Hello,

We sell toys through our own web shop and want a remote-controlled robot pony for children from three years up, bought mostly as a present. We plan on 100,000 a year. It is a cheap toy, so cost counts in every piece, but it has to look like a pony and not like a car with a head on it.

On a hard floor it should drive at 0.3 m/s or more and turn on the spot. The child should be able to set its head at least 45 degrees to either side. It makes sounds, shows a light, and answers a stroke on the forehead or a hand held in front of it. One charge lasts 30 minutes. The 2.4 GHz handset and the USB charging lead are ours. The lead charges one 3.7 V lithium cell through a two-pole SM plug. The pony must not be able to drive while it charges.

Each pony travels alone in a parcel, so please keep it within 300 mm long, 300 mm high and 210 mm wide, and under 600 g. It must survive the courier, and later a fall from a table. Most returns of such toys are drives that died because a child pushed the toy or held its wheels, and heads or wheels that came loose. Our returns desk should be able to change a wheel with a screwdriver.

It is used indoors and dry. It must pass EN 71-1. For us that means a press of 110 N on the back, a twist of 0.34 N m on the head, and a pull of 90 N on anything a child can grip. The cell must be out of reach without a tool.

Please tell us what you propose.

Kind regards

---

**1. What the pony has to bear**

I budget 510 g, a weight of 5.0 N. I estimate that 44% of it rests on the rear wheels, because the head hangs before the front axle. A 110 N press on the back, 92 mm behind the front axle of a 115 mm wheelbase, puts 110 × 92/115 = 88 N on the rear pair, 44 N per wheel. A 90 N pull at a wheel works on a leg about 85 mm long. These two cases size the legs.

**2. Stiff legs on wheels**

Walking legs would need a driven joint in each leg, and each joint is one more thing to break when a child holds it. Four rigid legs with a 45 mm wheel at each ankle need only two motors.

- A steered front axle would need an actuator and a linkage of its own, and couldn't turn on the spot. I drive the rear wheels separately.
- Motors in the belly would need shafts or belts round the bend of each leg. A flat-sided 130 motor, 20 x 15 x 25 mm, fits in a 38.4 mm ankle drum, so only two wires cross the hip.

**3. Front tyres that slide**

The front wheels don't steer, so they slide sideways in a turn. With polypropylene treads (friction about 0.25) they resist with 0.25 × 0.56 × 5.0 N × 115 mm = 80 N mm. Soft TPE rear tyres (about 0.85) can give 0.85 × 0.44 × 5.0 N × 76 mm = 142 N mm. With TPE in front too, the resistance would be 274 N mm and the pony would stand still. The turn needs 80/(2 × 76) × 22.5 = 12 mN m at each rear wheel.

**4. A gearbox inside the wheel**

- Four spur stages of module 0.5 (9:24, 9:27, 12:24, 9:27) give 48:1. At about 8,300 rpm the wheel turns at 173 rpm, which is 0.41 m/s.
- At 0.4 A the motor gives 0.87 mN m. With 60% passed by the gears, the wheel gets 0.87 × 48 × 0.6 = 25 mN m, twice what the turn needs. At the 0.9 A limit it gets 75 mN m.
- The last three stages share one centre distance, so all gears but the motor's pinion run on two 2 mm steel pins. They fit between the leg's deck at x = 68 (mm from the middle plane) and the carrier's floor at x = 81, almost wholly inside the wheel.
- A worm would need fewer gears, but it can lock when the toy is pushed.
- Nylon runs on acetal in every mesh, greased.

**5. The tread between two bearings**

The wheel's rim runs on a race of the acetal gear carrier, and its hub on the output stub. The tread's crown at x = 76 lies between them, so of 44 N the race takes about 28 N and the hub 16 N. A wheel carried by the stub alone would put the whole load on it, with a bending lever.

**6. Pushed and held wheels**

Three sprung acetal arms under each hub cap drive the wheel through twelve notches and click over at about 80 mN m. That limits the last gear pair to 80/6.75 = 12 N. For held wheels, the controller stops a motor that draws over 0.6 A for a second, and a resettable fuse stands behind it. The same wheel, clutch and cap serve the front, on a plain nylon spindle.

**7. Legs that can't swing**

One screw alone would let a leg turn. Each leg has a peg pressed into a hexagon, a post with a screw from inside the body, and a sleeve about 20 mm from the peg. For a foreleg, 90 N at the wheel gives:

- 90 × 66/19.5 = 305 N on the peg, which is 16 MPa in shear
- 90 × 85.5/19.5 = 395 N on the sleeve, which is 11 MPa

In the hind legs the sleeve also passes the motor's wires.

**8. A head turned by hand**

A driven neck would add a motor that children twist against. The neck's 51 mm flange runs under a lip of 46.5 mm bore in the collar, and a rubber pad holds the pose. A tab stops it at 55° each way. The stop acts 11 mm from the axis, so 0.34 N m gives 31 N, or 3.4 MPa of shear over the tab's 5 x 1.8 mm. Bending governs: with the force 2.2 mm from the root it is 31 × 2.2/(5 × 1.8²/6) = about 25 MPa.

**9. A cell that comes out to charge**

A USB socket in the body would repeat the charger that the lead already has, and would need an interlock. Instead the cell is unplugged from the toy and plugged into the lead, so the pony can't drive.

- The 800 mAh pack stands in a belly box whose slot is 9.3 to 9.8 mm wide for an 8 mm pack, as room for swelling.
- Two door rails bear on the box's rim, so a push on the belly doesn't reach the pack.
- The door has a captive M2.5 screw in a brass insert, because it is opened for every charge.

**10. Board, senses and wires**

One 46 x 30 mm board stands aslant in the left of the chest. Its sockets differ in series or poles wherever a wrong plug could do harm. A copper foil inside the forehead feels the stroke. An infrared sensor looks out through a clear tube in the chest, an LED lights a heart-shaped window, and a 29 mm speaker lies behind slots in the left rump. The right motor's wires have a service loop, so that the right half can stand beside the left while it is plugged in.

**Making**

- Body, neck and legs: ABS, injection moulded and drawn sideways. Walls are 2 mm in the body and 1.8 in neck and legs. Bosses and ribs run along the draw with 0.6° of draft.
- Face, skull and ear fronts: ABS, drawn along the muzzle, with all screws entering from behind.
- Gears, spindles, carriers and clutches: moulded acetal and PA6. The larger gears have sunk backs, so that gate marks touch nothing.
- Wheels, caps, battery box and door: ABS. Tyres: PP in front, TPE behind. Heart and sensor tube: PC.
- Bought: motors, pack, speaker, switch, sensor, LED, connectors, touch foil, pads, door insert, retaining washer, pins, screws, mane, tail and its ferrule. The board is etched and populated.

**Assembly and service**

1. Build each leg: pins, motor and gears or spindle, carrier, cover, then wheel, clutch and cap.
2. Press the legs into their body halves and screw them from inside.
3. Lay the left half open. Fit friction pad, speaker, board, battery box, switch, heart, sensor tube and tail.
4. Build the head on the neck and lay it in the collar.
5. Plug in the right motor, close the right half with six screws, then fit pack and door.

One screw in the middle of the hub cap frees cap, clutch and wheel.

**Check against the brief**

- Size: met. 190 wide (limit 210), about 260 long and 260 high, about 270 high with the head fully turned (limits 300).
- Mass: 510 g by budget, under 600; to be weighed.
- Speed: 0.41 m/s calculated; to be tested.
- Turning on the spot: enough grip and torque by calculation on hard floors; to be tested.
- Head: met, 55° each way for the 45° asked.
- Sound, light, touch and hand: provided; sensing to be tested.
- Your handset and charging lead: the board has a 2.4 GHz receiver and the pack a two-pole SM plug; both to be tested together with yours.
- 30 minutes: the 800 mAh pack is bought to yield at least 0.75 Ah at 1.2 A. That is 0.75/1.2 = 0.63 h when new, and 0.8 × 0.75/1.2 = 0.5 h at 80% of its capacity; to be tested. A 600 mAh pack of the same size would last 0.5 h only while new, and 24 minutes at 80%.
- No driving on charge, and cell behind a tool: met.
- Wheel change: met, one screw.
- Pushed or held wheels, loose heads and wheels: clutch, current limit, neck flange and screws are provided. The gear teeth at 12 N, and the neck's flange and tenon with 90 N at the muzzle, are still to be calculated, then tested.
- Press, twist and pull: to be tested on the whole toy, with glued mane and crimped tail. ABS yields at about 40 MPa, and in shear at about 23. The neck's tab, at about 25 MPa in bending and 3.4 in shear, stays below both. The sleeve's 11 MPa is half of the shear limit and the peg's 16 MPa 70%, both before bending, which has to be worked out before tooling; if it is too much, the peg must be thicker. A wheel pulled straight out to the side loads its leg's single screw with more than five times the pull, over 450 N. The screw's hold in its ABS post needs a sum too; if it falls short, the leg gets a longer screw or a second one.
- Courier and table fall: to be tested.
- 100,000 a year at a low price: its own plastic pieces are all moulded; not costed.

**Weak spots, accepted or still open**

- It turns badly on carpet, where the front tyres can't slide.
- The gap between wheel and ankle isn't sealed against hair and dust.
- The clutch slips only 5 mN m above the motor's limit, so its torque needs checking in production. This stays open until creep of the arms and the spread of friction are reckoned in; the arms' preload may have to rise.
- Every charge needs a screwdriver.

design.py (build123d, millimetres) builds the pieces and their assembly, and ends with product, the parts list, where each made piece names the folder of its shop programs. Its other words: bodies: what moves as one, the first standing still; joins: how the copies of a body hold; joints: a tree, each at 0 in the pose drawn; stops: copies that meet at the end of a range; couples: gears, screws, belts and cables; rolls: how it runs on the floor; cables: drawn only; order: each copy with the way it comes from, and how far; show: about six seconds of the product at work; along: threaded on before the wire is fixed; bends: pressed aside as the other moves; yearly: how many are made in a year; spec: the ratings, loads, sizes and flows of such a product; drives: what moves each axis. Part 1 of 3:

FILE: design.py
"""Remote control robot pony: hollow moulded body, head turned by hand, four stiff legs, two driven rear wheels."""

import math
from bisect import bisect
from functools import cache

from build123d import *


# x runs from the middle seam to the pony's left, y from the front axle to the tail
LEFT, RIGHT = 1, -1
WALL, LIMB_WALL, FLOOR, SPIGOT, DRAFT = 2.0, 1.8, 1.6, 1.5, 0.6
RIB, POCKET_RIB = 1.1, 1.3
FAIRNESS = 0.06  # how closely a skin follows its sections
BEYOND = 50  # bosses and ribs run on this far, and end where they meet the wall

# Tapping screws: thread, pilot, clearance hole, boss, well for the head, tube round the well, head
BIG = dict(d=2.6, pilot=2.15, clear=2.9, boss=5.4, well=5.4, tube=8.0, head=4.9, high=2.16)
SMALL = dict(d=2.2, pilot=1.8, clear=2.5, boss=4.6, well=4.6, tube=7.0, head=4.2, high=1.83)

# Wheels
WHEELBASE, WHEEL_D, CAP_D = 115, 45, 34.4
AXLE_Z = WHEEL_D / 2
WHEEL_IN, WHEEL_OUT, CAP_TIP, CAP_DOME_R = 68.8, 86.4, 95, 21
TYRE_CROWN_X, TYRE_FALL = 76, (0.45, 1.3)  # the tread falls by so much to its inner and outer edge
RIM_LIP, RIM_LIP_D = 1, 42.4
RIM_D, RIM_WALL, RIM_EDGE, WEB_X, WEB_WALL, TYRE_GRIP = 41.8, 2, 1.8, 83.5, 1.5, 0.9
TREAD_GRIP, TREAD_LEDGE, LEDGE_PLAY = 0.1, (1.5, 0.8), 0.15  # the cap's rim stands over a ledge of each tread, so wide and thick
HUB_X, HUB_TOP, HUB_D, HUB_BORE, HUB_PLAY, HEXAGON, CAP_KEY, CAP_SEAT = 84.6, 90.5, 8.4, 6.4, 0.2, 5, 1, 92.8
# A wheel runs on its hub and, inside its rim, on a greased race of the carrier, so that the tread lies between its two bearings
RACE_END, RACE_PLAY = 72.5, 0.3
# Slip clutch under each cap: three spring arms lift 0.5 out of their notches with 2.1 N each, at 0.08 N m
CLUTCH_ARMS, CLUTCH_ARM, CLUTCH_R, CLUTCH_PRELOAD = 3, (3.6, 1), 12.6, 0.15  # an arm's width and thickness
NOSE_SIZE, NOSE_TIP, NOSE_FLANK, NOTCHES, NOTCH_DEEP = (1.6, 1.8), 0.3, 35, 12, 0.35  # a nose's length and width

# Legs. Rows: z, front and rear edge from the axle, thickness inside and outside the seam
FORELEG = [
    (9, 2, 2, 0, 0), (15, -12, 17, 10.5, 8.5), (26, -14.5, 25, 13.5, 10.5), (40, -11, 27, 14, 11), (55, -11, 25, 13.5, 11.5),
    (68, -12.5, 21, 13, 12), (84, -9, 23.5, 12, 12.5), (100, -2, 28, 12, 11.5), (112, 6, 26, 9.5, 7.5), (117, 16.5, 16.5, 0, 0),
]
HIND_LEG = [
    (9, -2, -2, 0, 0), (15, -13, 14, 10.5, 8.5), (26, -15, 22, 13.5, 10), (40, -15, 24, 13.5, 10), (55, -18.5, 19, 13, 11),
    (68, -22, 12.5, 12.5, 12), (84, -20, 11.5, 13.5, 11.5), (100, -15, 14.5, 16, 10.5), (112, -9.5, 12, 13.5, 7), (117.5, 1.5, 1.5, 0, 0),
]
LEG_FULLNESS = 2.4
LEG_SEAM = [(-5, 46.5), (40, 46.5), (68, 44.5), (95, 42), (125, 36.5)]  # z, x
SEAM_STEP, SEAM_STEP_SLANT = [(-60, 60), (-8, 60), (8, 35)], 42  # the seam steps out round the heel: distance above the axle along the slant, x
# The ankle's sections fan round the bend. Rows: number, x, z, tilt
ANKLE_BEND = [(0, 44.5, 66, 0), (1, 45, 56, 4), (2, 45.5, 46, 14), (3, 46.5, 38.5, 28), (4, 49, 32.5, 43), (5, 53, 27, 59), (6, 60, 23.3, 77), (7, 68.5, AXLE_Z, 90)]
DRUM_D, DRUM_END, DRUM_TAPER, HEEL = 38.4, 67.2, 0.025, (34, 56)
# A leg's seat on the body has three holes in a row, for a peg, a screw post and the wires; cores: x at the floor of the peg's and the post's hole
# Cover screws: y, z, and x at the mouth and floor of the pilot
LEGS = {
    "front": dict(rows=FORELEG, y=0, seat=33, recess=((14.5, 103), (6, 80)), peg=(15, 108), post=(12.5, 98.5), cores=(47, 51), wires=(10, 88.5),
                  screws=[(3.5, 61, 44.5, 55), (-3, 14, 52, 66)]),
    "rear": dict(rows=HIND_LEG, y=WHEELBASE, seat=29, recess=((0.5, 103), (-4, 88)), peg=(1, 108.5), post=(-0.3, 99), cores=(46, 50), wires=(-1.5, 89),
                 screws=[(-5, 61, 44.5, 54.5), (-3, 14, 52, 66)]),
}
PEG_D, POST_D, WIRE_HOLE, RECESS_R, RECESS_SLOPE = 5.5, 6, 8, 13.5, 30  # a motor's plug, 7.3 over its corners, passes the wire hole
PEG_CORE, PEG_REACH, POST_REACH, POST_SOCKET_D = 2.5, 6, 2, 9.6  # both stand through the body's wall
PEG_CRUSH, PEG_SOCKET_D = 0.08, 9  # the peg is pressed into a hexagon, whose flats give
POST_NIP = 0.1  # the post ends short of its socket's floor, so that the screw draws the leg's flat onto the seat
# A sleeve round the cover's wire hole keys the leg, 20 from the peg: 90 N at the wheel shear the peg with 16 MPa and the sleeve with 11
SLEEVE_D, SLEEVE_REACH, SLEEVE_SOCKET_D, HIP_PLAY = 10.4, 5, 13.4, 0.1
LUG_HEIGHTS, LUG_PROUD = (52, 74, 94), 1.3  # lugs on a cover's rim

# Drive: a 130 motor in each rear ankle, and four spur stages inside the wheel, 48 to 1
MOTOR_ROUND, MOTOR_FLATS, MOTOR_LONG, MOTOR_NOSE, MOTOR_TAIL, SHAFT_D, SHAFT_LONG = 20, 15, 25, 6, 10, 2, 6
MOTOR_FACE, MOTOR_RISE, MOTOR_TAG = 64.3, 7, (4, 9.4, -22.5)  # the tag's tip, from the middle of the motor's face
MODULE, PRESSURE_ANGLE, SHIFT, BACKLASH = 0.5, 20, 0.35, 0.1
PINION_ADDENDUM, WHEEL_ADDENDUM, DEDENDUM = 0.9, 0.95, 1.15  # modules
PINION, LAY_WHEEL, IDLER_PINION, AXLE_WHEEL = 9, 24, 12, 27  # teeth
RATIO = LAY_WHEEL / PINION * AXLE_WHEEL / PINION * LAY_WHEEL / IDLER_PINION * AXLE_WHEEL / PINION
GEAR_WIDE, GEAR_STEP, GEAR_PLAY, GEAR_BORE = 2.6, 3.15, 0.15, 2.15
PIN_D, PIN_LONG, PIN_PLAY, LAY_PIN_X, AXLE_PIN_X, LAY_PAD = 2, 16, 0.05, 65.7, 65.2, 0.25
KNURL_D, KNURL_RIDGES, KNURL_BORE, AXLE_KNURL = 2.2, 12, 1.98, 5
PINION_X, PINION_WIDE = 67.5, 3
DECK_X, CARRIER_D, CARRIER_WALL, CARRIER_FLOOR = 68, 36.4, 1.3, 81
CARRIER_SCREW_R, CARRIER_SCREW_ANGLE, CARRIER_SEAT = 14, 120, 76.6
JOURNAL_D, JOURNAL_PLAY, JOURNAL_COLLAR_D = 8, 0.2, 10.6
THRUST_D, GEAR_RIM, GATE_SINK = 3.8, 1, 0.6  # a gear's back is sunk between thrust boss and rim, so that the gates' marks touch nothing
GEAR_X = [DECK_X + GEAR_PLAY + k * GEAR_STEP for k in range(4)]
COLLAR_X, AXLE_BORE_END = GEAR_X[3] + GEAR_WIDE - 1, AXLE_PIN_X + PIN_LONG + 0.5
MESH_CLOSER = 0.05  # under load the gears ride 0.1 apart on their pins; so set, a tooth pair is always in mesh
LAY_R, MOTOR_MESH = (MODULE * (PINION + wheel) / 2 - MESH_CLOSER for wheel in (AXLE_WHEEL, LAY_WHEEL))
LAY_ANGLE = math.degrees(math.asin((LAY_R**2 + MOTOR_RISE**2 - MOTOR_MESH**2) / (2 * LAY_R * MOTOR_RISE)))

# Body. The collar's top is the origin of the neck's axis
NECK_AT, NECK_TURN, NECK_RANGE = Location((0, 8, 154), (18, 0, 0)), -6.5, 55
COLLAR_TOP_D, COLLAR_D, COLLAR_HIGH, COLLAR_EDGE, COLLAR_BORE = 54.6, 62.6, 12, 2.6, 46.5
CHEST = [  # depth under the collar's top, half width, front, rear, fullness
    (8, 28, -28, 28, 2), (24, 35, -40.5, 35, 2.3), (40, 39, -46.5, 39, 2.4), (55, 39.5, -46, 38, 2.4),
    (70, 32, -37, 30, 2.4), (81, 19, -22.5, 16.5, 2.2), (87, 0, -3, -3, 2.1),
]
BARREL = [  # y, half width, belly, back, fullness
    (40, 22.5, 85, 132, 2.2), (58, 24, 83, 135, 2.2), (72, 25.5, 83, 137, 2.3), (92, 31, 79.5, 140.5, 2.4),
    (113, 34.5, 76.5, 143, 2.4), (130, 31, 77.5, 140, 2.4), (142, 18.5, 88.5, 130, 2.2), (146.5, 0, 110, 110, 2.2),
]
GIRTH_Y, GIRTH_STEP = 68, 0.45
BEVEL_AT, BEVEL_R, BEVEL_SLOPE = (92, 108), 31.5, 31  # the hollow in which chest meets waist
VENT_AT, VENT_WIDE = (116, 105), 1.1
VENTS = [(17, 6, 12), *((r, *arc) for r in (19.3, 21.6) for arc in ((-24, 16), (2, 20), (32, 20)))]  # radius, start and size of each slot's arc
BODY_SCREWS = [(-9.5, 129.5, 22), (36, 144, 20.5), (29, 79.5, 21.5), (96, 132, 22), (135, 124.5, 21.5), (131, 86.5, 20.5)]  # y, z, depth of the pilot
BODY_TIES = [(-22, 130), (48, 145), (29, 69), (96, 142), (144, 131), (136, 77)]  # where each boss's rib ends
BODY_PINS, BODY_PIN_D = [(-4, 82), (72, 132), (117, 81.5)], 2
SHOULDER_RIB, SHOULDER_RIB_X = ((9.2, 97), (-26, 84)), 20

# What the seam traps
HEART_AT = Plane(Location((0, -24, 114), (82, 0, 0)))
HEART = [(0, 11), (6.5, 10.1), (10.7, 6.3), (9.9, 1.5), (5.6, -5), (0, -10.6)]
HEART_FLANGE, HEART_BACK, HEART_LED_Y = -4.3, -5.7, 2
SENSOR_AT = Plane(Location((0, -19.5, 88.7), (-64, 0, 0)))
TUBE_STEPS = [(10, -0.6), (12.4, 2.8), (11, 15), (11, 22)]  # diameter, from
TUBE_KEY = (1.4, 6.8)  # width and radius of the key that lies in the seam
SENSOR_SIZE, SENSOR_PITCH, SENSOR_SEAT, SENSOR_BORE = (6.4, 4.9, 6.5), 2.8, 4.5, 8.2
SWITCH_AT, LEVER, SWITCH_TRAVEL = Plane(Location((1.75, 9.5, 70.4), (-10, 0, 0))), 3, 3  # its lever stands beside the seam
SWITCH_SIZE, SWITCH_FLOOR, SWITCH_TAG = (6, 12, 6), 3, 3
TAIL_AT, TAIL_ROOT_D = Plane((0, 121, 142.5)), 7
FERRULE_D, FERRULE_Z = 10, (-8.4, -3.4)  # binds the tail's root

# Electrics in the left half
BOARD_AT = Plane((15.6, 23, 115), (0, math.cos(math.radians(55)), math.sin(math.radians(55))), (-1, 0, 0))
BOARD_SIZE, BOARD_THICK, BOARD_CORNER, BOARD_HOLE_D, BOARD_HOLES = (46, 30), 1.6, 2, 2.4, [(-19, 11), (19, -11)]
JST = {"XH": (2.5, 4.9, 5.75, 7, 9.8), "PH": (2, 3.9, 4.5, 6, 8), "ZH": (1.5, 3, 3.5, 4.5, 6)}  # pitch, width beyond the poles, depth, height, top of the plug
# Series and poles: no plug fits a socket in which it could do harm
CONNECTORS = {"battery": ("XH", 2), "switch": ("PH", 3), "motor": ("PH", 2), "speaker": ("ZH", 2), "sensor": ("ZH", 4), "signal": ("ZH", 3)}
SOCKETS = {  # connector, place on the board
    "switch": ("switch", (-11.5, 11)), "battery": ("battery", (-2.6, 11)), "left motor": ("motor", (5.4, 11)), "right motor": ("motor", (12.6, 11)), "speaker": ("speaker", (19.3, 11.5)),
    "sensor": ("sensor", (-9, -11.5)), "heart": ("signal", (-0.8, -11.5)), "touch": ("signal", (6.6, -11.5)),
}
SPEAKER_AT, SPEAKER_D, SPEAKER_X, SPEAKER_RIM = (124, 107), 29, 18, 2.5
SPEAKER_TAGS, SPEAKER_NOTCH = Location((-7.5, -7.5, 5.5), (0, 0, -45)), 1.2
SPEAKER_SCREWS = [(SPEAKER_AT[0], SPEAKER_AT[1] + way * (SPEAKER_D / 2 + 2.7)) for way in (1, -1)]
PAD_D, PAD_HIGH, PAD_Z, PAD_SQUEEZE = 4, 3, -4.2, 0.7  # rubs on the neck, so that the head stays as it is turned; 0.45 is left when the neck has taken up its play

# Battery bay in the belly
BOX_Y, BOX_HALF, BOX_TOP, BOX_RIM, BOX_WALL = (53.5, 106.5), 14.5, 120, (93.5, 85), 1.5
BOX_MOUTH = Plane((0, BOX_Y[0], BOX_RIM[0]), (1, 0, 0), (0, BOX_RIM[0] - BOX_RIM[1], BOX_Y[1] - BOX_Y[0]))
BOX_MOUTH_LONG = math.hypot(BOX_Y[1] - BOX_Y[0], BOX_RIM[0] - BOX_RIM[1])
BOX_RIB_X, BOX_SIDE_RIBS, BOX_STRINGERS, WIRE_NOTCH = 9, (74, 94), (97, 110), (-6.5, 4, 3.5)  # the notch's x, width and height
DOOR_Y, DOOR_HALF, DOOR_GAP, DOOR_SCREW_Y, DOOR_SEAT = (55.5, 104), 14.4, 0.2, 60.3, 92
DOOR_SCREW_D, DOOR_SCREW_LONG, INSERT_D, INSERT_LONG = 2.5, 10, 3.5, 4  # the door is opened for every charge. INSERT_D is the insert's hole; its knurl, 0.4 larger, isn't drawn
DOOR_RAIL_X, DOOR_RAIL_Y = 13.6, (62, 102)  # two rails seat the door on the box's rim, so that no push on the belly reaches the pack
KEEPER_D, KEEPER_THICK, KEEPER_ROOM = 4.2, 0.5, 4.5  # a washer grips the screw's thread, so that it stays in the door
DOOR_TAB = (10, 3.5, 79.9)  # width, length, underside
PACK_SIZE, PACK_SWELL, PACK_RESTS = (8, 42, 25), 1.3, (-12, 0, 12)  # the slot is so much wider than a new pack, which slides out by its weight
FOAM_SIZE, FOAM_SQUEEZE = (8, 30, 3), 1  # under the box's roof; it keeps the pack on the door's rests
PACK_AT = (8, 83, BOX_TOP - BOX_WALL - FOAM_SIZE[2] + FOAM_SQUEEZE - PACK_SIZE[2] / 2)
PLUG_SIZE, PLUG_AT = (7, 24, 8), (-1.9, 84, 97.3)

# Neck, in the collar's frame. Rows: height, half width, front, rear
NECK = [
    (-17, 23, -23, 23), (-11, 23, -23, 23), (-5, 23, -23, 23), (2, 22.8, -23, 22.5),
    (16, 21.5, -25.5, 18.5), (32, 21.5, -33, 14.5), (48, 22, -40, 10.5), (68, 21, -45, 3),
]
HEAD_SEAT_AT = Location((0, -17.3, 192.5), (54, 0, 0))  # the flat under the skull
NECK_D, FLANGE_D, FLANGE_Z, NECK_SCREW_Z, STOP_TAB = 46, 51, (-10, -8), -4.5, (5, 4)
TENON, TENON_FLANGE, TENON_SCREW, NECK_PILOTS = (10, 22, 11.5), 13, 7.2, (19, 9.5)  # tenon: half width, length, height

# Head, in a frame along the muzzle
HEAD_AT = Location((0, -42, 207), (30, 0, 0))
HEAD = [  # y, half width, jaw, crown, widest line, fullness below and above it, hollow of the eye
    (-72, 0, -19.5, -19.5, -19.5, 2.3, 2.3, 0),
    (-67, 11.8, -29, -8, -17.5, 2.5, 2.6, 0),
    (-56, 15.3, -31.2, -4, -17, 2.6, 2.6, 0),
    (-42, 18, -32.4, 4.5, -15, 2.5, 2.3, 0.08),
    (-27, 24.8, -34.2, 21.5, -10, 2.5, 2.2, 0.15),
    (-12, 32.5, -35.4, 31, -7, 2.5, 2.4, 0.05),
    (3, 34.8, -36, 33.8, -5, 2.4, 2.35, 0),
    (22, 30.5, -32.8, 27.5, -3, 2.3, 2.25, 0),
    (38, 15.5, -21, 13.5, -3, 2.2, 2.1, 0),
    (46, 0, -3.5, -3.5, -3.5, 2, 2, 0),
]
HEAD_SEAM, HEAD_SEAM_SWEEP = [(-72, 1), (-28, -5), (6, -12), (15, 0), (75, 8)], 0.33  # z, y on the middle plane; it sweeps back toward the cheeks
HEAD_WIDEST = [(-40, 1), (-22, 1), (4, -1), (20, 7), (36, 2)]  # z, how far the widest line lies behind its row
NOSTRILS, NOSTRIL_R = [(side * 13.6, -66.6, -10.6) for side in (LEFT, RIGHT)], 4.2
MOUTH, MOUTH_DEEP = [(-75, -22.2), (-50, -22.9), (-50, -23.3), (-75, -23.8)], 0.5  # y, z of the crease between the lips
CREST, CREST_HIGH = [(-6, 11, 1.2), (6, 11, 1.2), (16, 10.5, 1), (28, 9, -1.2)], 16  # the band between the ears: y, half width, rise over the crown
EAR = [(10, 19, 8, 15), (19, 19.7, 11.2, 18.5), (31, 21.8, 10.3, 14.5), (43, 25.4, 6, 7), (50.5, 28.2, 0, 0)]  # z, middle, half width, depth
EAR_ROOM = [(12, 19, 6.6, 14), (19, 19.7, 9.4, 16.6), (31, 21.7, 8.4, 12.4), (41, 24.6, 4.8, 6), (46.5, 26.7, 0, 0)]
EAR_FRONT, EAR_RECESS, EAR_SCREW = 3.6, [(11.5, 24), (28, 14), (28.6, 32), (27.2, 45.5), (19, 36.5)], (22.8, 34.5)
HEAD_SCREWS = [(24, -16, 2, 23), (7.5, 22, 4.5, 19.5)]  # x, z, y of the boss's end, depth of the pilot
THROAT_AT, THROAT_D = (0, 1.5), 49.8  # the skull's floor, where it enters the face
MANE_SLOT, MANE_SLOT_END = 3.4, 10
MANE_ROOT, MANE_HEM = [(20, 27.5), (29, 22.3), (37.5, 14)], [(18.5, 24.3), (26.8, 19.4), (34.6, 11.8)]  # y, z along the slot
FOIL_Y, FOIL_SIZE, FOIL_GLUE = -5, (20, 12, 0.1), 0.04  # stuck to the inside of the forehead, where a fingertip adds 1 pF

# Hair as it hangs, its fibres gathered into locks
MANE = [  # number, front edge, middle, rear edge, half thickness
    (0, 1, -35, 243, -2.5, -35, 243.3, -6, -35, 242.8, 0.7),
    (1, 6, -26, 241.5, -0.5, -22, 241.8, -8, -23, 240, 1.8),
    (2, 20, -20, 231.5, 9, -3, 234, -8, -5, 232, 3),
    (3, 26, -14, 214, 19, 11, 218, -4, 11, 217, 3.8),
    (4, 22.5, -6.5, 198, 21.5, 20, 201, 1, 21, 200, 4.2),
    (5, 19.5, 6.5, 180, 24, 26, 183, 9, 33, 182, 4.2),
    (6, 24.5, 9.5, 164, 30, 27, 166, 22, 42, 165, 3.8),
    (7, 31.5, 11.5, 151, 37, 28, 151, 36, 45, 149, 3.2),
    (8, 37, 14, 135, 42.5, 29, 133, 42, 45, 131, 2.4),
    (9, 47, 19, 111, 48, 31, 111, 46, 43, 111, 1.5),
]
MANE_ENDS = [  # y, z of the ragged end
    (8, 128), (15, 123), (17, 129), (19.5, 120), (22, 127), (24.5, 117), (27, 122), (30, 112.5), (32.5, 126),
    (35, 119), (37, 131), (39.5, 125), (41, 139), (43, 133), (44, 147), (50, 141), (60, 150),
]
TAIL = [  # number, middle, half width, half thickness
    (0, 0, 121, 141.5, 2.7, 2.7), (1, -0.4, 121.8, 146, 3.8, 3), (2, -2.5, 126, 150, 6.5, 3.6), (3, -8, 135.5, 147.5, 8, 3.8), (4, -13, 146, 134.5, 9, 4.5),
    (5, -15, 152.5, 113, 10, 5), (6, -15.5, 155.5, 87, 11, 5.5), (7, -17.5, 157, 58, 11, 5.5), (8, -23, 159.5, 20, 9, 4),
]
TAIL_ENDS = [(-40, 45), (-32, 30), (-29.5, 38), (-27, 24), (-25, 31), (-23, 21.5), (-20.5, 34), (-18.5, 27), (-16.5, 39), (-14, 32), (-5, 50)]  # x, z
LOCKS = [0.9, 0.5, 1, 0.7, 0.4, 1, 0.6, 0.9, 0.45, 1, 0.6]  # how far each lock stands out


# ---------------------------------------------------------------- tools of the trade


def tan(degrees):
    return math.tan(math.radians(degrees))


def polar(r, degrees):
    return r * math.cos(math.radians(degrees)), r * math.sin(math.radians(degrees))


def between(table, s):
    """The value at s on straight lines through the table's points."""
    k = min(max(bisect([row[0] for row in table], s), 1), len(table) - 1)
    (a, p), (b, q) = table[k - 1], table[k]
    return p + (q - p) * min(max((s - a) / (b - a), 0), 1)


class Fair:
    """Fair curves through rows of sizes. An end that is shut closes as a dome."""

    def __init__(self, rows, shut=(False, False)):
        self.rows, self.shut, self.span = rows, shut, (-shut[0], shut[1])
        self.t = [self.angle(row[0]) for row in rows]
        steps = [b - a for a, b in zip(self.t, self.t[1:])]
        rates = [[(q - p) / h for p, q in zip(a, b)] for a, b, h in zip(rows, rows[1:], steps)]
        self.bend = [[0] * len(rows[0]) for _ in rows]
        for _ in range(40):
            for k in range(1, len(rows) - 1):
                g, h = steps[k - 1], steps[k]
                self.bend[k] = [(6 * (q - p) - g * a - h * b) / (2 * (g + h)) for p, q, a, b in zip(rates[k - 1], rates[k], self.bend[k - 1], self.bend[k + 1])]

    def angle(self, s):
        share = min(max((s - self.rows[0][0]) / (self.rows[-1][0] - self.rows[0][0]), 0), 1)
        return math.acos(-self.span[0] - (self.span[1] - self.span[0]) * share) if any(self.shut) else share

    def __call__(self, s):
        t = self.angle(s)
        k = min(bisect(self.t, t), len(self.t) - 1)
        h = self.t[k] - self.t[k - 1]
        u = (t - self.t[k - 1]) / h
        return [p + (q - p) * u - h * h * u * (1 - u) * ((2 - u) * a + (1 + u) * b) / 6 for p, q, a, b in zip(self.rows[k - 1], self.rows[k], self.bend[k - 1], self.bend[k])][1:]

    def stations(self, count, tip=0.035):
        a, b = self.t[0] + tip * self.shut[0], self.t[-1] - tip * self.shut[1]
        turns = [a + (b - a) * k / (count - 1) for k in range(count)]
        shares = [(-math.cos(t) - self.span[0]) / (self.span[1] - self.span[0]) for t in turns] if any(self.shut) else turns
        return [self.rows[0][0] + (self.rows[-1][0] - self.rows[0][0]) * share for share in shares]


def oval(half, low, high, below=2, above=None, mid=None, hollow=0, count=48):
    """Points round a section. Fullness 2 is an ellipse; hollow dents it on both upper diagonals."""
    mid, points = (low + high) / 2 if mid is None else mid, []
    for k in range(count):
        c, s = polar(1, 360 * k / count)
        n = above if s > 0 and above else below
        r = (abs(c) ** n + abs(s) ** n) ** (-1 / n) * (1 - hollow * math.exp(-(((math.degrees(math.atan2(s, abs(c))) - 50) / 22) ** 2)))
        points.append((half * r * c, mid + r * s * (high - mid if s > 0 else mid - low)))
    return points


def skin(rings, inset=0):
    """A smooth solid through rings of points, or the one that lies so far inside it."""
    count, last = len(rings[0]), len(rings) - 1
    centre = lambda ring: sum(ring, Vector()) / count
    normal = lambda i, j: (rings[i][(j + 1) % count] - rings[i][j - 1]).cross(rings[min(i + 1, last)][j] - rings[max(i - 1, 0)][j]).normalized()
    way = math.copysign(inset, normal(last // 2, 0).dot(rings[last // 2][0] - centre(rings[last // 2])) * inset)
    moved = [[p - normal(i, j) * way for j, p in enumerate(ring)] for i, ring in enumerate(rings)]
    for i in (0, last):  # flat ends
        axis, middle = (rings[i][0] - rings[i][count // 2]).cross(rings[i][count // 4] - rings[i][3 * count // 4]).normalized(), centre(moved[i])
        moved[i] = [p - axis * axis.dot(p - middle) for p in moved[i]]
    side = Face.make_surface_from_array_of_points([ring + ring[:1] for ring in moved], FAIRNESS, min_deg=3)
    rims = sorted(side.edges(), key=lambda edge: (edge @ 0 - edge @ 1).length)[:2]
    return Solid(Shell([side, *(Face(Wire(rim)) for rim in rims)]))


def spun(plane, profile):
    """A solid of revolution about the plane's normal, from (radius, height) corners."""
    return plane * Solid.revolve(Face(Wire.make_polygon([(r, 0, z) for r, z in profile])), 360, Axis.Z)


def boss(plane, at, d, length=BEYOND, draft=DRAFT, lead=0):
    """A round boss or core pin that widens from its free end, which lies on the plane."""
    way = math.copysign(1, length)
    tip = [(d / 2 - lead, 0), (d / 2, way * lead)] if lead else [(d / 2, 0)]
    return spun(plane * Pos(*at), [(0, 0), *tip, (d / 2 + (abs(length) - lead) * tan(draft), length), (0, length)])


def bore(plane, at, d, depth, lead=0.3, draft=DRAFT):
    """A cored hole with a lead-in at its mouth, which lies on the plane. A seat that grips has no draft."""
    way = math.copysign(1, depth)
    return spun(plane * Pos(*at), [(0, -way * 0.2), (d / 2 + lead + 0.2, -way * 0.2), (d / 2, way * lead), (d / 2 - (abs(depth) - lead) * tan(draft), depth), (0, depth)])


def well(plane, at, screw, length=BEYOND):
    """The room for a screw's head, from its seat on the plane outward, with the hole through the floor."""
    way, r = math.copysign(1, length), screw["well"] / 2
    under = -way * (FLOOR + 0.1)
    return spun(plane * Pos(*at), [(0, under), (screw["clear"] / 2, under), (screw["clear"] / 2, 0), (r, 0), (r + abs(length) * tan(DRAFT), length), (0, length)])


def socket_tube(plane, at, screw, length=BEYOND):
    """The tube round a screw's well. Its end is recessed to locate the boss that bears on the plane."""
    rim = plane.offset(-math.copysign(SPIGOT, length))
    return boss(rim, at, screw["tube"], length) - bore(rim, at, screw["boss"] + 0.25, math.copysign(SPIGOT, length), 0.2)


def rib(plane, a, b, length=BEYOND, thick=RIB, draft=DRAFT):
    """A rib from a to b that thickens from its free edge, which lies on the plane."""
    a, b, grow = plane.from_local_coords(a), plane.from_local_coords(b), abs(length) * tan(draft)
    along, up = (b - a).normalized(), plane.z_dir * math.copysign(1, length)
    long, across = (b - a).length, along.cross(up)
    return Solid.make_wedge(long, abs(length), thick, -grow, -grow, long + grow, thick + grow, Plane(a - across * thick / 2, along, across))


def prism(corners, direction):
    return Solid.extrude(Face(Wire.make_polygon(corners)), direction)


def hexagon(across, low, high):
    """It narrows from low to high by its draft."""
    with BuildPart() as part:
        with BuildSketch(Plane.XY.offset(low)):
            RegularPolygon(across / 2, 6, major_radius=False)
        extrude(amount=high - low, taper=DRAFT)
    return part.part


def slab(plane, low, high, size=400):
    """All that lies between two heights over a plane."""
    return Solid.make_box(size, size, high - low, Plane(plane * Pos(-size / 2, -size / 2, low)))


def side_plane(x):
    return Plane.YZ.offset(x)


def flat(plane, *points):
    """Points of a plane, as seen from the side."""
    return [tuple(plane.from_local_coords(p))[1:] for p in points]


def shell(outside, hollow):
    """A moulded shell: its outer body less the room that the core forms."""
    with BuildPart() as piece:
        add(outside)
        add(hollow, mode=Mode.SUBTRACT)
    return piece.part


# ---------------------------------------------------------------- legs


def leg_seam(y, z):
    across, up = polar(1, 90 - SEAM_STEP_SLANT)
    return max(between(LEG_SEAM, z), between(SEAM_STEP, y * across + (z - AXLE_Z) * up))


@cache
def leg_rings(end):
    """Sections of the shank, which fan round the ankle, where it blends into the drum."""
    rows, bend, n = Fair(LEGS[end]["rows"], (True, True)), Fair(ANKLE_BEND), LEG_FULLNESS

    def outside(x, y, z):
        front, rear, inner, outer = rows(z)
        u, v = x - between(LEG_SEAM, z), y - (front + rear) / 2
        full = (abs(u / max(outer if u > 0 else inner, 0.01)) ** n + abs(2 * v / max(rear - front, 0.01)) ** n) ** (1 / n)
        shank = math.hypot(u, v) * (1 - 1 / max(full, 1e-6)) + 2 * max(LEGS[end]["rows"][0][0] - z, 0)
        seam, r = leg_seam(y, z), DRUM_D / 2
        heel = max(min(seam, HEEL[1]) - x, 0) / (min(seam, HEEL[1]) - HEEL[0])
        drum = r * ((math.hypot(y, z - AXLE_Z) / r) ** 2.2 + heel**2.2) ** (1 / 2.2) - r + DRUM_TAPER * abs(x - seam)
        blend = min(max((z - AXLE_Z + 0.8 * y) / 3, 1), 5)
        return min(shank, drum) - max(blend - abs(shank - drum), 0) ** 2 / (4 * blend)

    def ring(x, y, z, tilt):
        points, (c, s) = [], polar(1, tilt)
        for u, v in oval(1, -1, 1):
            near, far = 0, 32
            for _ in range(18):
                r = (near + far) / 2
                near, far = (near, r) if outside(x + r * u * c, y + r * v, z + r * u * s) > 0 else (r, far)
            points.append(Vector(x + r * u * c, y + r * v, z + r * u * s))
        return points

    middle = lambda z: (rows(z)[0] + rows(z)[1]) / 2
    shank = [ring(between(LEG_SEAM, z), middle(z), z, 0) for z in rows.stations(72)[::-1] if z > ANKLE_BEND[0][2] + 1]
    ankle = [ring(x, middle(z) * math.cos(math.radians(tilt)), z, tilt) for x, z, tilt in map(bend, bend.stations(37))]
    return shank + ankle


@cache
def leg_skin(end, inset=0):
    return skin(leg_rings(end), inset)


@cache
def cover_zone():
    """All that lies on the cover's side of a leg's seam."""
    across, up = polar(1, 90 - SEAM_STEP_SLANT)
    along = Vector(0, up, -across)
    step = [Vector(x, q * across, AXLE_Z + q * up) - along * 60 for q, x in [*SEAM_STEP, (SEAM_STEP[-1][0], 0), (SEAM_STEP[0][0], 0)]]
    with BuildPart() as zone:
        add(prism([(x, -80, z) for z, x in [(-60, LEG_SEAM[0][1]), *LEG_SEAM[1:], (160, LEG_SEAM[-1][1]), (160, -10), (-60, -10)]], (0, 160, 0)))
        add(prism(step, along * 120))
    return zone.part


LAY_AT = Vector(polar(LAY_R, LAY_ANGLE)) + Vector(0, AXLE_Z)
MOTOR_AT = Vector(0, AXLE_Z + MOTOR_RISE)
AXLE_AT = Vector(0, AXLE_Z)
CARRIER_SCREWS = [Vector(polar(CARRIER_SCREW_R, LAY_ANGLE + way * CARRIER_SCREW_ANGLE)) + AXLE_AT for way in (1, -1)]


def leg_posts(end):
    """Peg and screw post: the plane of the free end, place, diameter, hole and its depth."""
    leg = LEGS[end]
    sizes = ((leg["seat"] - PEG_REACH, leg["peg"], PEG_D, PEG_CORE), (leg["seat"] - POST_REACH + POST_NIP, leg["post"], POST_D, BIG["pilot"]))
    return [(side_plane(x), at, d, hole, floor - x) for (x, at, d, hole), floor in zip(sizes, leg["cores"])]


def drafted(d, long):
    """The diameter of a boss so far behind its lead-in."""
    return d + 2 * long * tan(DRAFT)


@cache
def leg_outside(end):
    """The leg's skin with the deck that carries the gears."""
    with BuildPart() as part:
        add(leg_skin(end))
        split(bisect_by=side_plane(DRUM_END), keep=Keep.BOTTOM)
        add(boss(side_plane(DECK_X), AXLE_AT, CARRIER_D - 2 * CARRIER_WALL - 0.2, -1, lead=0.3))  # pilot for the carrier
        add([boss(side_plane(CARRIER_SEAT), at, SMALL["boss"], DECK_X - CARRIER_SEAT - 0.5) for at in CARRIER_SCREWS])
        add(boss(side_plane(GEAR_X[1] - GEAR_PLAY), AXLE_AT, 4.2, -3.5))
        add([bore(side_plane(CARRIER_SEAT), at, SMALL["pilot"], DECK_X - CARRIER_SEAT) for at in CARRIER_SCREWS], mode=Mode.SUBTRACT)
        mouth = GEAR_X[1] - GEAR_PLAY  # the axle pin's seat is straight where it grips, and has draft beyond
        add(spun(side_plane(0) * Pos(*AXLE_AT), [(0, mouth), (KNURL_BORE / 2 + 0.2, mouth), (KNURL_BORE / 2, mouth - 0.2), (KNURL_BORE / 2, DRUM_END), (KNURL_BORE / 2 - 0.025, AXLE_PIN_X), (0, AXLE_PIN_X)]), mode=Mode.SUBTRACT)
        if end == "rear":
            add(bore(side_plane(DECK_X), LAY_AT, PIN_D + PIN_PLAY, LAY_PIN_X - DECK_X, 0.3, 0), mode=Mode.SUBTRACT)
            add(boss(side_plane(MOTOR_FACE - 0.1), MOTOR_AT, MOTOR_NOSE + 0.15, DECK_X - MOTOR_FACE + 0.2), mode=Mode.SUBTRACT)
        add([boss(plane, at, d, PEG_REACH + 5, lead=0.4) - bore(plane, at, hole, PEG_REACH + 7) for plane, at, d, hole, _ in leg_posts(end)])
    return part.part


@cache
def leg_hollow(end):
    """The room in the outer shell, less its posts and ribs."""
    leg, wall_x = LEGS[end], DECK_X - LIMB_WALL
    with BuildPart() as room:
        add(leg_skin(end, LIMB_WALL))
        split(bisect_by=side_plane(wall_x), keep=Keep.BOTTOM)
        add(cover_zone())
        add([boss(plane, at, d, lead=0.4) for plane, at, d, *_ in leg_posts(end)], mode=Mode.SUBTRACT)
        add(boss(side_plane(MOTOR_FACE), AXLE_AT, 6, 3), mode=Mode.SUBTRACT)  # deepens the axle pin's seat
        add(rib(side_plane(between(LEG_SEAM, leg["post"][1]) + 0.5), leg["peg"], leg["post"], thick=POCKET_RIB), mode=Mode.SUBTRACT)  # web at the root of the posts
        add([boss(side_plane(x), (y, z), BIG["boss"], lead=0.3) for y, z, x, _ in leg["screws"]], mode=Mode.SUBTRACT)
        if end == "rear":  # the motor's pocket
            ribs, z, side, flats = side_plane(MOTOR_FACE - 4), MOTOR_AT.Y, MOTOR_ROUND / 2 + 0.12, MOTOR_FLATS / 2 + 0.12
            floor_z = z - flats - POCKET_RIB / 2
            add([boss(side_plane(MOTOR_FACE), MOTOR_AT, MOTOR_NOSE + 3.4, 3), boss(side_plane(LAY_PIN_X - 1), LAY_AT, 4.6, 2)], mode=Mode.SUBTRACT)
            add([rib(ribs, (way * side, z), (way * DRUM_D / 2, z), 7, POCKET_RIB) for way in (1, -1)], mode=Mode.SUBTRACT)
            add([rib(ribs, (-5, floor_z), (5, floor_z), 7, POCKET_RIB), rib(ribs, (0, z + flats), (0, z + flats + 5), 7, POCKET_RIB)], mode=Mode.SUBTRACT)
        add([bore(side_plane(x), (y, z), BIG["pilot"], floor - x) for y, z, x, floor in leg["screws"]])
        add([bore(plane, at, hole, depth) for plane, at, _, hole, depth in leg_posts(end)])
    return room.part


def seat_flat(end, inset=0):
    """What is taken off the top of a leg's cover, where it lies on the body."""
    x = LEGS[end]["seat"] + inset
    return prism([(x, -60, 130), (x, -60, 86), (x - 4, -60, 68), (0, -60, 68), (0, -60, 130)], (0, 120, 0))


@cache
def cover_outside(end):
    """The leg's inner side, with its flat for the body, the screws' wells, holes for peg and post, and the sleeve for the wires."""
    leg = LEGS[end]
    face = side_plane(leg["seat"])
    with BuildPart() as part:
        add(leg_skin(end))
        add(seat_flat(end), mode=Mode.SUBTRACT)
        add([well(side_plane(x - FLOOR), (y, z), BIG, -BEYOND) for y, z, x, _ in leg["screws"]], mode=Mode.SUBTRACT)
        add(boss(face.offset(-SLEEVE_REACH), leg["wires"], SLEEVE_D, SLEEVE_REACH + 3, lead=0.4))
        add(bore(face.offset(-SLEEVE_REACH), leg["wires"], drafted(WIRE_HOLE, SLEEVE_REACH + 3), SLEEVE_REACH + 6, 0.1), mode=Mode.SUBTRACT)
        holes = (("peg", drafted(PEG_D, PEG_REACH + 2 * LIMB_WALL) + HIP_PLAY), ("post", POST_D + 0.4))
        add([bore(face, leg[name], d, LIMB_WALL + 0.2, 0.2) for name, d in holes], mode=Mode.SUBTRACT)
    return part.part


@cache
def shell_zone():
    """All that lies on the outer shell's side of a leg's seam."""
    return Solid.make_box(110, 150, 200, Plane((-5, -75, -50))) - cover_zone()


def rim_lugs(end):
    """Short ribs on both edges of a cover; their tips stand into the shell and line the two up."""
    rows, lugs = Fair(LEGS[end]["rows"], (True, True)), []
    for z in LUG_HEIGHTS:
        x = between(LEG_SEAM, z)
        for edge, way in ((0, 1), (1, -1)):
            y, slope = rows(z)[edge], rows(z + 0.5)[edge] - rows(z - 0.5)[edge]
            inside = y + way * (LIMB_WALL * math.hypot(1, slope) + 0.25 + abs(slope) * POCKET_RIB / 2)
            lugs += [rib(side_plane(x - 0.2), (y, z), (inside + way * 1.2, z), -12, POCKET_RIB), rib(side_plane(x + LUG_PROUD), (inside, z), (inside + way * 1.6, z), -14, POCKET_RIB + 0.1)]
    return lugs


@cache
def cover_hollow(end):
    """The room in a cover, less its tubes and lugs."""
    with BuildPart() as room:
        add(leg_skin(end, LIMB_WALL))
        add(seat_flat(end, LIMB_WALL), mode=Mode.SUBTRACT)
        add(shell_zone())
        add([socket_tube(side_plane(x), (y, z), BIG, -BEYOND) for y, z, x, _ in LEGS[end]["screws"]], mode=Mode.SUBTRACT)
        add(rim_lugs(end), mode=Mode.SUBTRACT)
        if end == "rear":  # the cradle that bears on the motor's end cap
            back = side_plane(MOTOR_FACE - MOTOR_LONG - 0.1)
            add(boss(back, MOTOR_AT, MOTOR_TAIL + 3, -10) - bore(back, MOTOR_AT, MOTOR_TAIL + 0.4, -11), mode=Mode.SUBTRACT)
    return room.part


@cache
def leg_shell(end):
    return shell(leg_outside(end), leg_hollow(end))


@cache
def leg_cover(end):
    return shell(cover_outside(end), cover_hollow(end))


def make_left_foreleg():
    return leg_shell("front")


def make_right_foreleg():
    return mirror(leg_shell("front"), Plane.YZ)


def make_left_hind_leg():
    return leg_shell("rear")


def make_right_hind_leg():
    return mirror(leg_shell("rear"), Plane.YZ)


def make_left_foreleg_cover():
    return leg_cover("front")


def make_right_foreleg_cover():
    return mirror(leg_cover("front"), Plane.YZ)


def make_left_hind_cover():
    return leg_cover("rear")


def make_right_hind_cover():
    return mirror(leg_cover("rear"), Plane.YZ)


# ---------------------------------------------------------------- body

COLLAR_AT = Plane(NECK_AT)
SEAM = side_plane(0)


@cache
def chest_skin(inset=0):
    rows = Fair(CHEST, (False, True))
    return skin([[COLLAR_AT.from_local_coords((x, y, -depth)) for x, y in oval(*rows(depth), count=40)] for depth in rows.stations(30)], inset)


@cache
def barrel_skin(inset=0):
    rows = Fair(BARREL, (False, True))
    return skin([[Vector(x, y, z) for x, z in oval(*rows(y), count=40)] for y in rows.stations(36)], inset)


@cache
def barrel():
    """Waist and rump, with the fine step of the girth between them."""
    girth = Plane.XZ.offset(-GIRTH_Y)
    with BuildPart() as part:
        add(barrel_skin().split(girth, Keep.BOTTOM))
        add(barrel_skin(GIRTH_STEP).split(girth, Keep.TOP))
    return part.part


def recess(end, inset=0):
    """The flat seat of a leg, with its sloping wall."""
    leg, deep = LEGS[end], 14
    top, bottom = (Vector(at) + Vector(leg["y"], 0) for at in leg["recess"])
    with BuildPart() as part:
        with BuildSketch(side_plane(leg["seat"] - inset + deep)):
            SlotCenterPoint((top + bottom) / 2, top, 2 * (RECESS_R + (deep + inset) * tan(RECESS_SLOPE)))
        extrude(amount=-deep, taper=RECESS_SLOPE)
    return part.part


@cache
def trunk(inset=0):
    """Chest, waist and rump on the left of the seam, with the seats of the legs."""
    half = Solid.make_box(60, 220, 130, Plane((-4, -50, 55)))
    bevel = boss(side_plane(-5), BEVEL_AT, 2 * (BEVEL_R - 5 * tan(BEVEL_SLOPE) + inset * math.hypot(1, tan(BEVEL_SLOPE))), draft=BEVEL_SLOPE)
    with BuildPart() as part:
        add(chest_skin(inset) & half)
        add([bevel, recess("front", inset)], mode=Mode.SUBTRACT)
        add((barrel_skin(inset) if inset else barrel()) & half)
        add(recess("rear", inset), mode=Mode.SUBTRACT)
    return part.part


def collar():
    """The ring round the neck, moulded with the body halves."""
    with BuildPart() as part:
        with BuildSketch(Plane.XZ) as profile:
            Polygon((0, 1), (0, -COLLAR_HIGH), (COLLAR_D / 2, -COLLAR_HIGH + 0.2), (COLLAR_TOP_D / 2, -0.2), align=None)
            fillet(profile.vertices().sort_by_distance((COLLAR_TOP_D / 2, 0))[0], COLLAR_EDGE)
            fillet(profile.vertices().sort_by(Axis.X)[-1], 0.7)
        revolve(axis=Axis.Z)
    return NECK_AT * part.part


def collar_room():
    """Two lips guide the neck; its flange runs under the lower one."""
    r, lip = COLLAR_BORE / 2, FLANGE_Z[1] + 0.15
    return spun(COLLAR_AT, [(0, 2), (r, 2), (r, -1.9), (r + 2.3, -2.2), (r + 3.6, lip + 1.7), (r, lip + 1.5), (r, lip), (r + 4.4, lip - 0.2), (r + 4.4, -15), (0, -15)])

def heart_outline(scale_by, height):
    """The heart's outline, so far out from the chest."""
    halves = [Edge.make_spline([(way * x * scale_by, y * scale_by, height) for x, y in HEART], [(way, -0.03, 0), (-way, -0.9, 0)]) for way in (1, -1)]
    return Wire(halves)


def heart_shape(*levels):
    return Solid.make_loft([heart_outline(*level) for level in levels], ruled=True)


def mounts(name):
    """Where that hole lies in the front and in the rear leg's seat."""
    return [Vector(leg[name]) + Vector(leg["y"], 0) for leg in LEGS.values()]


def peg_socket(place):
    """A hexagon with the peg's own draft, and a lead-in."""
    across = drafted(PEG_D, PEG_REACH - 0.4) - PEG_CRUSH
    return Plane(place) * (hexagon(across, 0, -PEG_REACH - 0.2) + boss(Plane.XY.offset(-0.6), (0, 0), across - 0.4, 0.8, 50))


def door_opening(gap=0):
    """The hatch in the belly; its ends lean for draft, and the front has room to swing."""
    lean = DOOR_HALF * tan(1)
    plan = [(0, DOOR_Y[0] - 3 * gap - lean), (DOOR_HALF + gap, DOOR_Y[0] - 3 * gap), (DOOR_HALF + gap, DOOR_Y[1] + gap), (0, DOOR_Y[1] + gap + lean)]
    return prism([(x, y, 70) for x, y in plan + [(-x, y) for x, y in plan[2:0:-1]]], (0, 0, 21.5))


@cache
def body_blank():
    """What both halves share outside: trunk, collar, and three holes in each leg's seat."""
    with BuildPart() as part:
        add(trunk())
        add(collar().split(side_plane(-4)))
        for name, d, depth in (("post", POST_D + 0.3, POST_REACH), ("post", BIG["clear"], POST_REACH + WALL + 0.2), ("wires", drafted(SLEEVE_D, SLEEVE_REACH - 0.7) + HIP_PLAY, SLEEVE_REACH + 7)):
            add([bore(side_plane(leg["seat"]), at, d, -depth) for leg, at in zip(LEGS.values(), mounts(name))], mode=Mode.SUBTRACT)
        add([peg_socket(side_plane(leg["seat"]) * Pos(*at)) for leg, at in zip(LEGS.values(), mounts("peg"))], mode=Mode.SUBTRACT)
    return part.part


PAD_X, PAD_AT = NECK_D / 2 + PAD_HIGH - PAD_SQUEEZE, flat(COLLAR_AT, (0, 0, PAD_Z))[0]
RIM = side_plane(0.1)  # ribs stop just short of the seam


def neck_ledges():
    """Under the neck's flange, front and rear. Their inner ends stop the neck's tab."""
    under = FLANGE_Z[0] - 0.15 - WALL / 2
    stop = math.hypot(NECK_D / 2, STOP_TAB[0] / 2) * math.sin(math.radians(NECK_RANGE) + math.atan(STOP_TAB[0] / NECK_D))
    return [rib(RIM, *flat(COLLAR_AT, (0, way * (stop + 0.1), under), (0, way * 33, under)), thick=WALL) for way in (1, -1)]


def switch_pocket(side):
    """Two end walls with hooks, a floor, and a rib at the side."""
    wide, long, high = SWITCH_SIZE
    end, top, floor = long / 2 + 0.1 + RIB / 2, SWITCH_FLOOR + high + 0.1 + RIB / 2, SWITCH_FLOOR - 1.1
    walls = [rib(RIM, *flat(SWITCH_AT, (0, way * (end + 0.1), 0), (0, way * (end + 0.1), top + RIB / 2))) for way in (1, -1)]
    hooks = [rib(RIM, *flat(SWITCH_AT, (0, way * (end - 2), top + 0.1), (0, way * (end + 0.3), top + 0.1)), thick=RIB - 0.1) for way in (1, -1)]
    return [*walls, *hooks, rib(RIM, *flat(SWITCH_AT, (0, -end, floor), (0, end, floor)), thick=2), rib(side_plane(wide / 2 + 0.1 + side * SWITCH_AT.origin.X), *flat(SWITCH_AT, (0, 0, 0), (0, 0, top - 2)))]


def box_cradle():
    """Ribs before, behind, under, over and beside the battery box."""
    start, gap = side_plane(BOX_RIB_X), 0.15 + RIB / 2
    ends = [rib(start, (y, z - 1.6), (y, BOX_TOP - 7)) for y, z in zip((BOX_Y[0] - gap, BOX_Y[1] + gap), BOX_RIM)]
    ledges = [rib(start.offset(0.3), *flat(BOX_MOUTH, (0, y - 1.2, -gap), (0, y + 1.2, -gap))) for y in (0.2, BOX_MOUTH_LONG - 0.2)]
    roof = rib(start, (BOX_SIDE_RIBS[0] - 8, BOX_TOP + gap + 0.05), (BOX_SIDE_RIBS[1] + 6, BOX_TOP + gap + 0.05))
    stringers = [rib(side_plane(BOX_HALF + 0.2), (BOX_Y[0] - gap, z), (BOX_Y[1] + gap, z)) for z in BOX_STRINGERS]  # brace the end ribs against a drop
    return [*ends, *ledges, *stringers, roof, *(rib(side_plane(BOX_HALF + 0.05), (y, BOX_TOP - 16), (y, BOX_TOP + gap)) for y in BOX_SIDE_RIBS)]


def tail_pocket():
    """A floor, two walls and a side rib round the tail's ferrule."""
    wall, floor = FERRULE_D / 2 + 0.2 + RIB / 2, FERRULE_Z[0] - 0.25 - RIB / 2
    walls = [rib(RIM, *flat(TAIL_AT, (0, way * wall, floor - 0.4), (0, way * wall, 0)), thick=RIB + 0.1) for way in (1, -1)]
    return [*walls, rib(RIM, *flat(TAIL_AT, (0, -wall, floor), (0, wall, floor))), rib(side_plane(FERRULE_D / 2 + 0.15), *flat(TAIL_AT, (0, 0, floor), (0, 0, 0)))]


@cache
def body_room():
    """What both halves share inside: the ribs and notches that trap neck, heart, sensor tube, battery box and tail, and the sockets of the legs' pegs, posts and sleeves"""
    cradle = TUBE_STEPS[2][1] + 0.45 + RIB / 2
    heart_stops = [rib(side_plane(4), *flat(HEART_AT, (0, y, HEART_BACK - 0.25), (0, y, HEART_BACK - 7.5))) for y in (6, -4)]
    with BuildPart() as room:
        add(trunk(WALL))
        add(collar_room().split(side_plane(-3)))
        add(slab(SEAM, -60, 0))
        add([*neck_ledges(), *heart_stops, *box_cradle(), *tail_pocket()], mode=Mode.SUBTRACT)
        add([rib(RIM, *flat(SENSOR_AT, (0, -8, cradle), (0, 8, cradle))), rib(side_plane(SHOULDER_RIB_X), *SHOULDER_RIB)], mode=Mode.SUBTRACT)
        add([rib(RIM.offset(0.1), *flat(SENSOR_AT, (0, way * 8, 0), (0, way * 8, cradle + 1))) for way in (1, -1)], mode=Mode.SUBTRACT)  # tie the tube's cradle to the chest
        for name, d, reach in (("peg", PEG_SOCKET_D, PEG_REACH), ("post", POST_SOCKET_D, POST_REACH + WALL), ("wires", SLEEVE_SOCKET_D, SLEEVE_REACH + 0.3)):
            add([boss(side_plane(leg["seat"] - reach), at, d, reach + 3) for leg, at in zip(LEGS.values(), mounts(name))], mode=Mode.SUBTRACT)
        # openings on the seam: heart, sensor tube, battery door, tail
        add(HEART_AT * heart_shape((1.04, HEART_FLANGE), (1.04, 3)))
        add([boss(SENSOR_AT.offset(start), (0, 0), d + 0.25, long, 0) for (d, _), start, long in zip(TUBE_STEPS, (-2, TUBE_STEPS[1][1] - 0.1, cradle - 2), (5.5, 3, 4))])
        add(rib(side_plane(TUBE_KEY[0] / 2 + 0.2), *flat(SENSOR_AT, (0, 0, cradle), (0, TUBE_KEY[1] + 0.3, cradle)), -2, 2 * RIB))  # notch for the tube's key
        add([door_opening(DOOR_GAP), boss(TAIL_AT.offset(-4), (0, 0), TAIL_ROOT_D - 0.6, 7, 0)])
    return room.part


@cache
def body_outside(side):
    """The right half has the screws' wells, the left the speaker's slots."""
    with BuildPart() as part:
        add(body_blank())
        if side == RIGHT:
            add([well(side_plane(SPIGOT + FLOOR), (y, z), BIG) for y, z, _ in BODY_SCREWS], mode=Mode.SUBTRACT)
        else:
            with BuildSketch(side_plane(SPEAKER_X + 1)):  # the speaker's slots
                for vent in VENTS:
                    with BuildLine(mode=Mode.PRIVATE) as arc:
                        CenterArc(VENT_AT, *vent)
                    SlotArc(arc.line.edge(), VENT_WIDE)
            extrude(amount=16, mode=Mode.SUBTRACT)
    return part.part


@cache
def body_hollow(side):
    """The right half has the screws' tubes and the pins' sockets; the left has the bosses and pins, and carries the electrics"""
    with BuildPart() as room:
        add(body_room())
        add(switch_pocket(side), mode=Mode.SUBTRACT)
        ties = [rib(side_plane(SPIGOT + 1), Vector(y, z), to) for (y, z, _), to in zip(BODY_SCREWS, BODY_TIES)]
        if side == RIGHT:
            add([socket_tube(side_plane(SPIGOT), (y, z), BIG) for y, z, _ in BODY_SCREWS] + ties, mode=Mode.SUBTRACT)
            add([boss(SEAM, at, BODY_PIN_D + 2.4) for at in BODY_PINS], mode=Mode.SUBTRACT)
            add([bore(SEAM, at, BODY_PIN_D + 0.25, 12) for at in BODY_PINS])
        else:
            end, board, speaker = side_plane(-SPIGOT), side_plane(BOARD_AT.origin.X), side_plane(SPEAKER_X - SPEAKER_RIM + 0.2)
            add([boss(end, (y, z), BIG["boss"], lead=0.3) for y, z, _ in BODY_SCREWS] + ties, mode=Mode.SUBTRACT)
            add([bore(end, (y, z), BIG["pilot"], depth) for y, z, depth in BODY_SCREWS])
            add([boss(RIM, at, BODY_PIN_D + 1.2) for at in BODY_PINS], mode=Mode.SUBTRACT)
            add([boss(side_plane(-2.5), at, BODY_PIN_D, 3, 0, 0.4) for at in BODY_PINS], mode=Mode.SUBTRACT)
            # slot for the switch's lever
            add(rib(side_plane(SWITCH_AT.origin.X + LEVER / 2 + 0.3), *flat(SWITCH_AT, (0, 0, -2), (0, 0, SWITCH_FLOOR + 0.5)), -5, LEVER + SWITCH_TRAVEL + 0.8))
            # posts for the board
            add([boss(board, at, SMALL["boss"]) for at in flat(BOARD_AT, *BOARD_HOLES)], mode=Mode.SUBTRACT)
            add([bore(board, at, SMALL["pilot"], 13) for at in flat(BOARD_AT, *BOARD_HOLES)])
            # the speaker lies on two ledges, under its two screws; the front rib keys its rim
            y, z, r = *SPEAKER_AT, SPEAKER_D / 2
            add([boss(speaker, at, SMALL["boss"]) for at in SPEAKER_SCREWS], mode=Mode.SUBTRACT)
            add([rib(side_plane(SPEAKER_X), (y, z + way * (r - 1.8)), (y, z + way * (r + 1))) for way in (1, -1)], mode=Mode.SUBTRACT)
            add([rib(speaker, (y + r + 0.15, z), (y + r + 3, z)), rib(speaker, (y - r + SPEAKER_NOTCH - 0.15, z), (y - r - 3, z))], mode=Mode.SUBTRACT)
            add([bore(speaker, at, SMALL["pilot"], 9) for at in SPEAKER_SCREWS])
            cup = side_plane(PAD_X - 1)  # holds the friction pad against its drag
            add(boss(cup, PAD_AT, PAD_D + 2.4, 4) - bore(cup, PAD_AT, PAD_D + 0.1, 1, 0.1), mode=Mode.SUBTRACT)
    return room.part


def make_left_body():
    return shell(body_outside(LEFT), body_hollow(LEFT))


def make_right_body():
    return mirror(shell(body_outside(RIGHT), body_hollow(RIGHT)), Plane.YZ)


def box_block(inset=0):
    with BuildPart() as part:
        with BuildSketch(Plane.XY.offset(BOX_RIM[1] - 1)):
            with Locations((0, sum(BOX_Y) / 2)):
                RectangleRounded(2 * (BOX_HALF - inset), BOX_Y[1] - BOX_Y[0] - 2 * inset, 2.5 - inset)
        extrude(amount=BOX_TOP - inset - BOX_RIM[1] + 1, taper=DRAFT)
    return part.part


def make_battery_box():
    """Open below. Partitions keep pack and plug in their places, and a boss takes the insert for the door's screw"""
    (px, py, pz), (wide, long, high), roof = PACK_AT, PACK_SIZE, BOX_TOP - BOX_WALL / 2
    down = lambda z: (Plane.XY.offset(z), roof - z)
    partitions = (px - (wide + PACK_SWELL) / 2 - 0.8, PLUG_AT[0] - PLUG_SIZE[0] / 2 - 0.8)
    with BuildPart() as box:
        add(box_block())
        add(box_block(BOX_WALL), mode=Mode.SUBTRACT)
        split(bisect_by=BOX_MOUTH)
        plane, length = down(BOX_RIM[0] + 1)
        add([rib(plane, (x, py - 13), (x, py + 13), length) for x in partitions])
        add(rib(plane, (px - 1, py - long / 2 - 0.95), (BOX_HALF - 1.1, py - long / 2 - 0.95), length))
        add(rib(plane, (0, BOX_Y[0] + 1.1), (0, DOOR_SCREW_Y - 2), length))
        seat, at = Plane.XY.offset(DOOR_SEAT), (0, DOOR_SCREW_Y)
        add(boss(seat, at, 2 * INSERT_D, roof - DOOR_SEAT))
        add([bore(seat, at, INSERT_D, INSERT_LONG + 1, 0.2, 0), bore(seat, at, INSERT_D - 0.2, roof - DOOR_SEAT - 1)], mode=Mode.SUBTRACT)
        plane, length = down(PLUG_AT[2] + PLUG_SIZE[2] / 2 + 0.2)
        add(rib(plane, *[(x, PLUG_AT[1]) for x in partitions], length))
        with Locations((WIRE_NOTCH[0], BOX_Y[0], BOX_RIM[0])):
            Box(WIRE_NOTCH[1], 4 * BOX_WALL, 2 * WIRE_NOTCH[2], mode=Mode.SUBTRACT)
    return box.part


DOOR_HEAD_Z = DOOR_SEAT - KEEPER_ROOM - FLOOR


@cache
def door_outside():
    """The belly's own curve, with a well for the screw and a step under the tab."""
    wide, long, z = DOOR_TAB
    with BuildPart() as part:
        add(barrel())
        add(well(Plane.XY.offset(DOOR_HEAD_Z), (0, DOOR_SCREW_Y), BIG, -20), mode=Mode.SUBTRACT)
        add(rib(Plane.XY.offset(z), (0, DOOR_Y[1] - 0.1), (0, DOOR_Y[1] + long + 0.5), -10, wide + 0.4, 2), mode=Mode.SUBTRACT)
    return part.part


@cache
def door_hollow():
    """Ribs hold up pack and plug, two rails bear on the box's rim, and the tab hooks behind the body's edge."""
    (px, py, pz), (wide, long, z) = PACK_AT, DOOR_TAB
    with BuildPart() as room:
        with Locations((0, sum(DOOR_Y) / 2, 85)):
            Box(100, 140, 130)
        add(door_opening() - barrel_skin(WALL), mode=Mode.SUBTRACT)
        add(boss(Plane.XY.offset(DOOR_SEAT), (0, DOOR_SCREW_Y), BIG["tube"] - 0.4, -12), mode=Mode.SUBTRACT)
        add(bore(Plane.XY.offset(DOOR_SEAT), (0, DOOR_SCREW_Y), KEEPER_D + 0.25, -KEEPER_ROOM, 0.1))  # the washer travels here as the screw is undone
        add([rib(Plane.XY.offset(pz - PACK_SIZE[2] / 2), (px - 3.5, py + y), (px + 3.5, py + y), -16) for y in PACK_RESTS], mode=Mode.SUBTRACT)
        rails = [rib(Plane.XY.offset(BOX_RIM[0]), *[(side * DOOR_RAIL_X, y) for y in DOOR_RAIL_Y], -18) for side in (LEFT, RIGHT)]
        add([rail.split(BOX_MOUTH.offset(-0.05), Keep.BOTTOM) for rail in rails], mode=Mode.SUBTRACT)
        add(rib(Plane.XY.offset(PLUG_AT[2] - PLUG_SIZE[2] / 2 - 0.2), (PLUG_AT[0], PLUG_AT[1] - 8), (PLUG_AT[0], PLUG_AT[1] + 8), -14), mode=Mode.SUBTRACT)
        add(rib(Plane.XY.offset(z + 1.4), (0, DOOR_Y[1] - 2), (0, DOOR_Y[1] + long), -6, wide), mode=Mode.SUBTRACT)  # the tab
    return room.part


def make_battery_door():
    return shell(door_outside(), door_hollow())


def heart_roof(height):
    """Two facets that meet over the seam."""
    return prism([(-20, -20, height - 2.6), (0, -20, height), (20, -20, height - 2.6), (20, -20, -20), (-20, -20, -20)], (0, 40, 0))


def make_heart():
    """A hollow, faceted window with a flange, and a socket for the LED."""
    with BuildPart() as heart:
        add(heart_shape((1.02, HEART_FLANGE - 0.1), (1, -0.6), (0.85, 2.6)) & heart_roof(2.2))
        add(heart_shape((1.17, HEART_BACK), (1.16, HEART_FLANGE)))
        add(heart_shape((0.84, HEART_BACK - 0.1), (0.77, 1)) & heart_roof(0.6), mode=Mode.SUBTRACT)
        add(boss(Plane.XY.offset(HEART_BACK), (0, HEART_LED_Y), 5.4, 6.8))
        add(bore(Plane.XY.offset(HEART_BACK), (0, HEART_LED_Y), 3.1, 5.8, 0.2, 0), mode=Mode.SUBTRACT)
    return heart.part
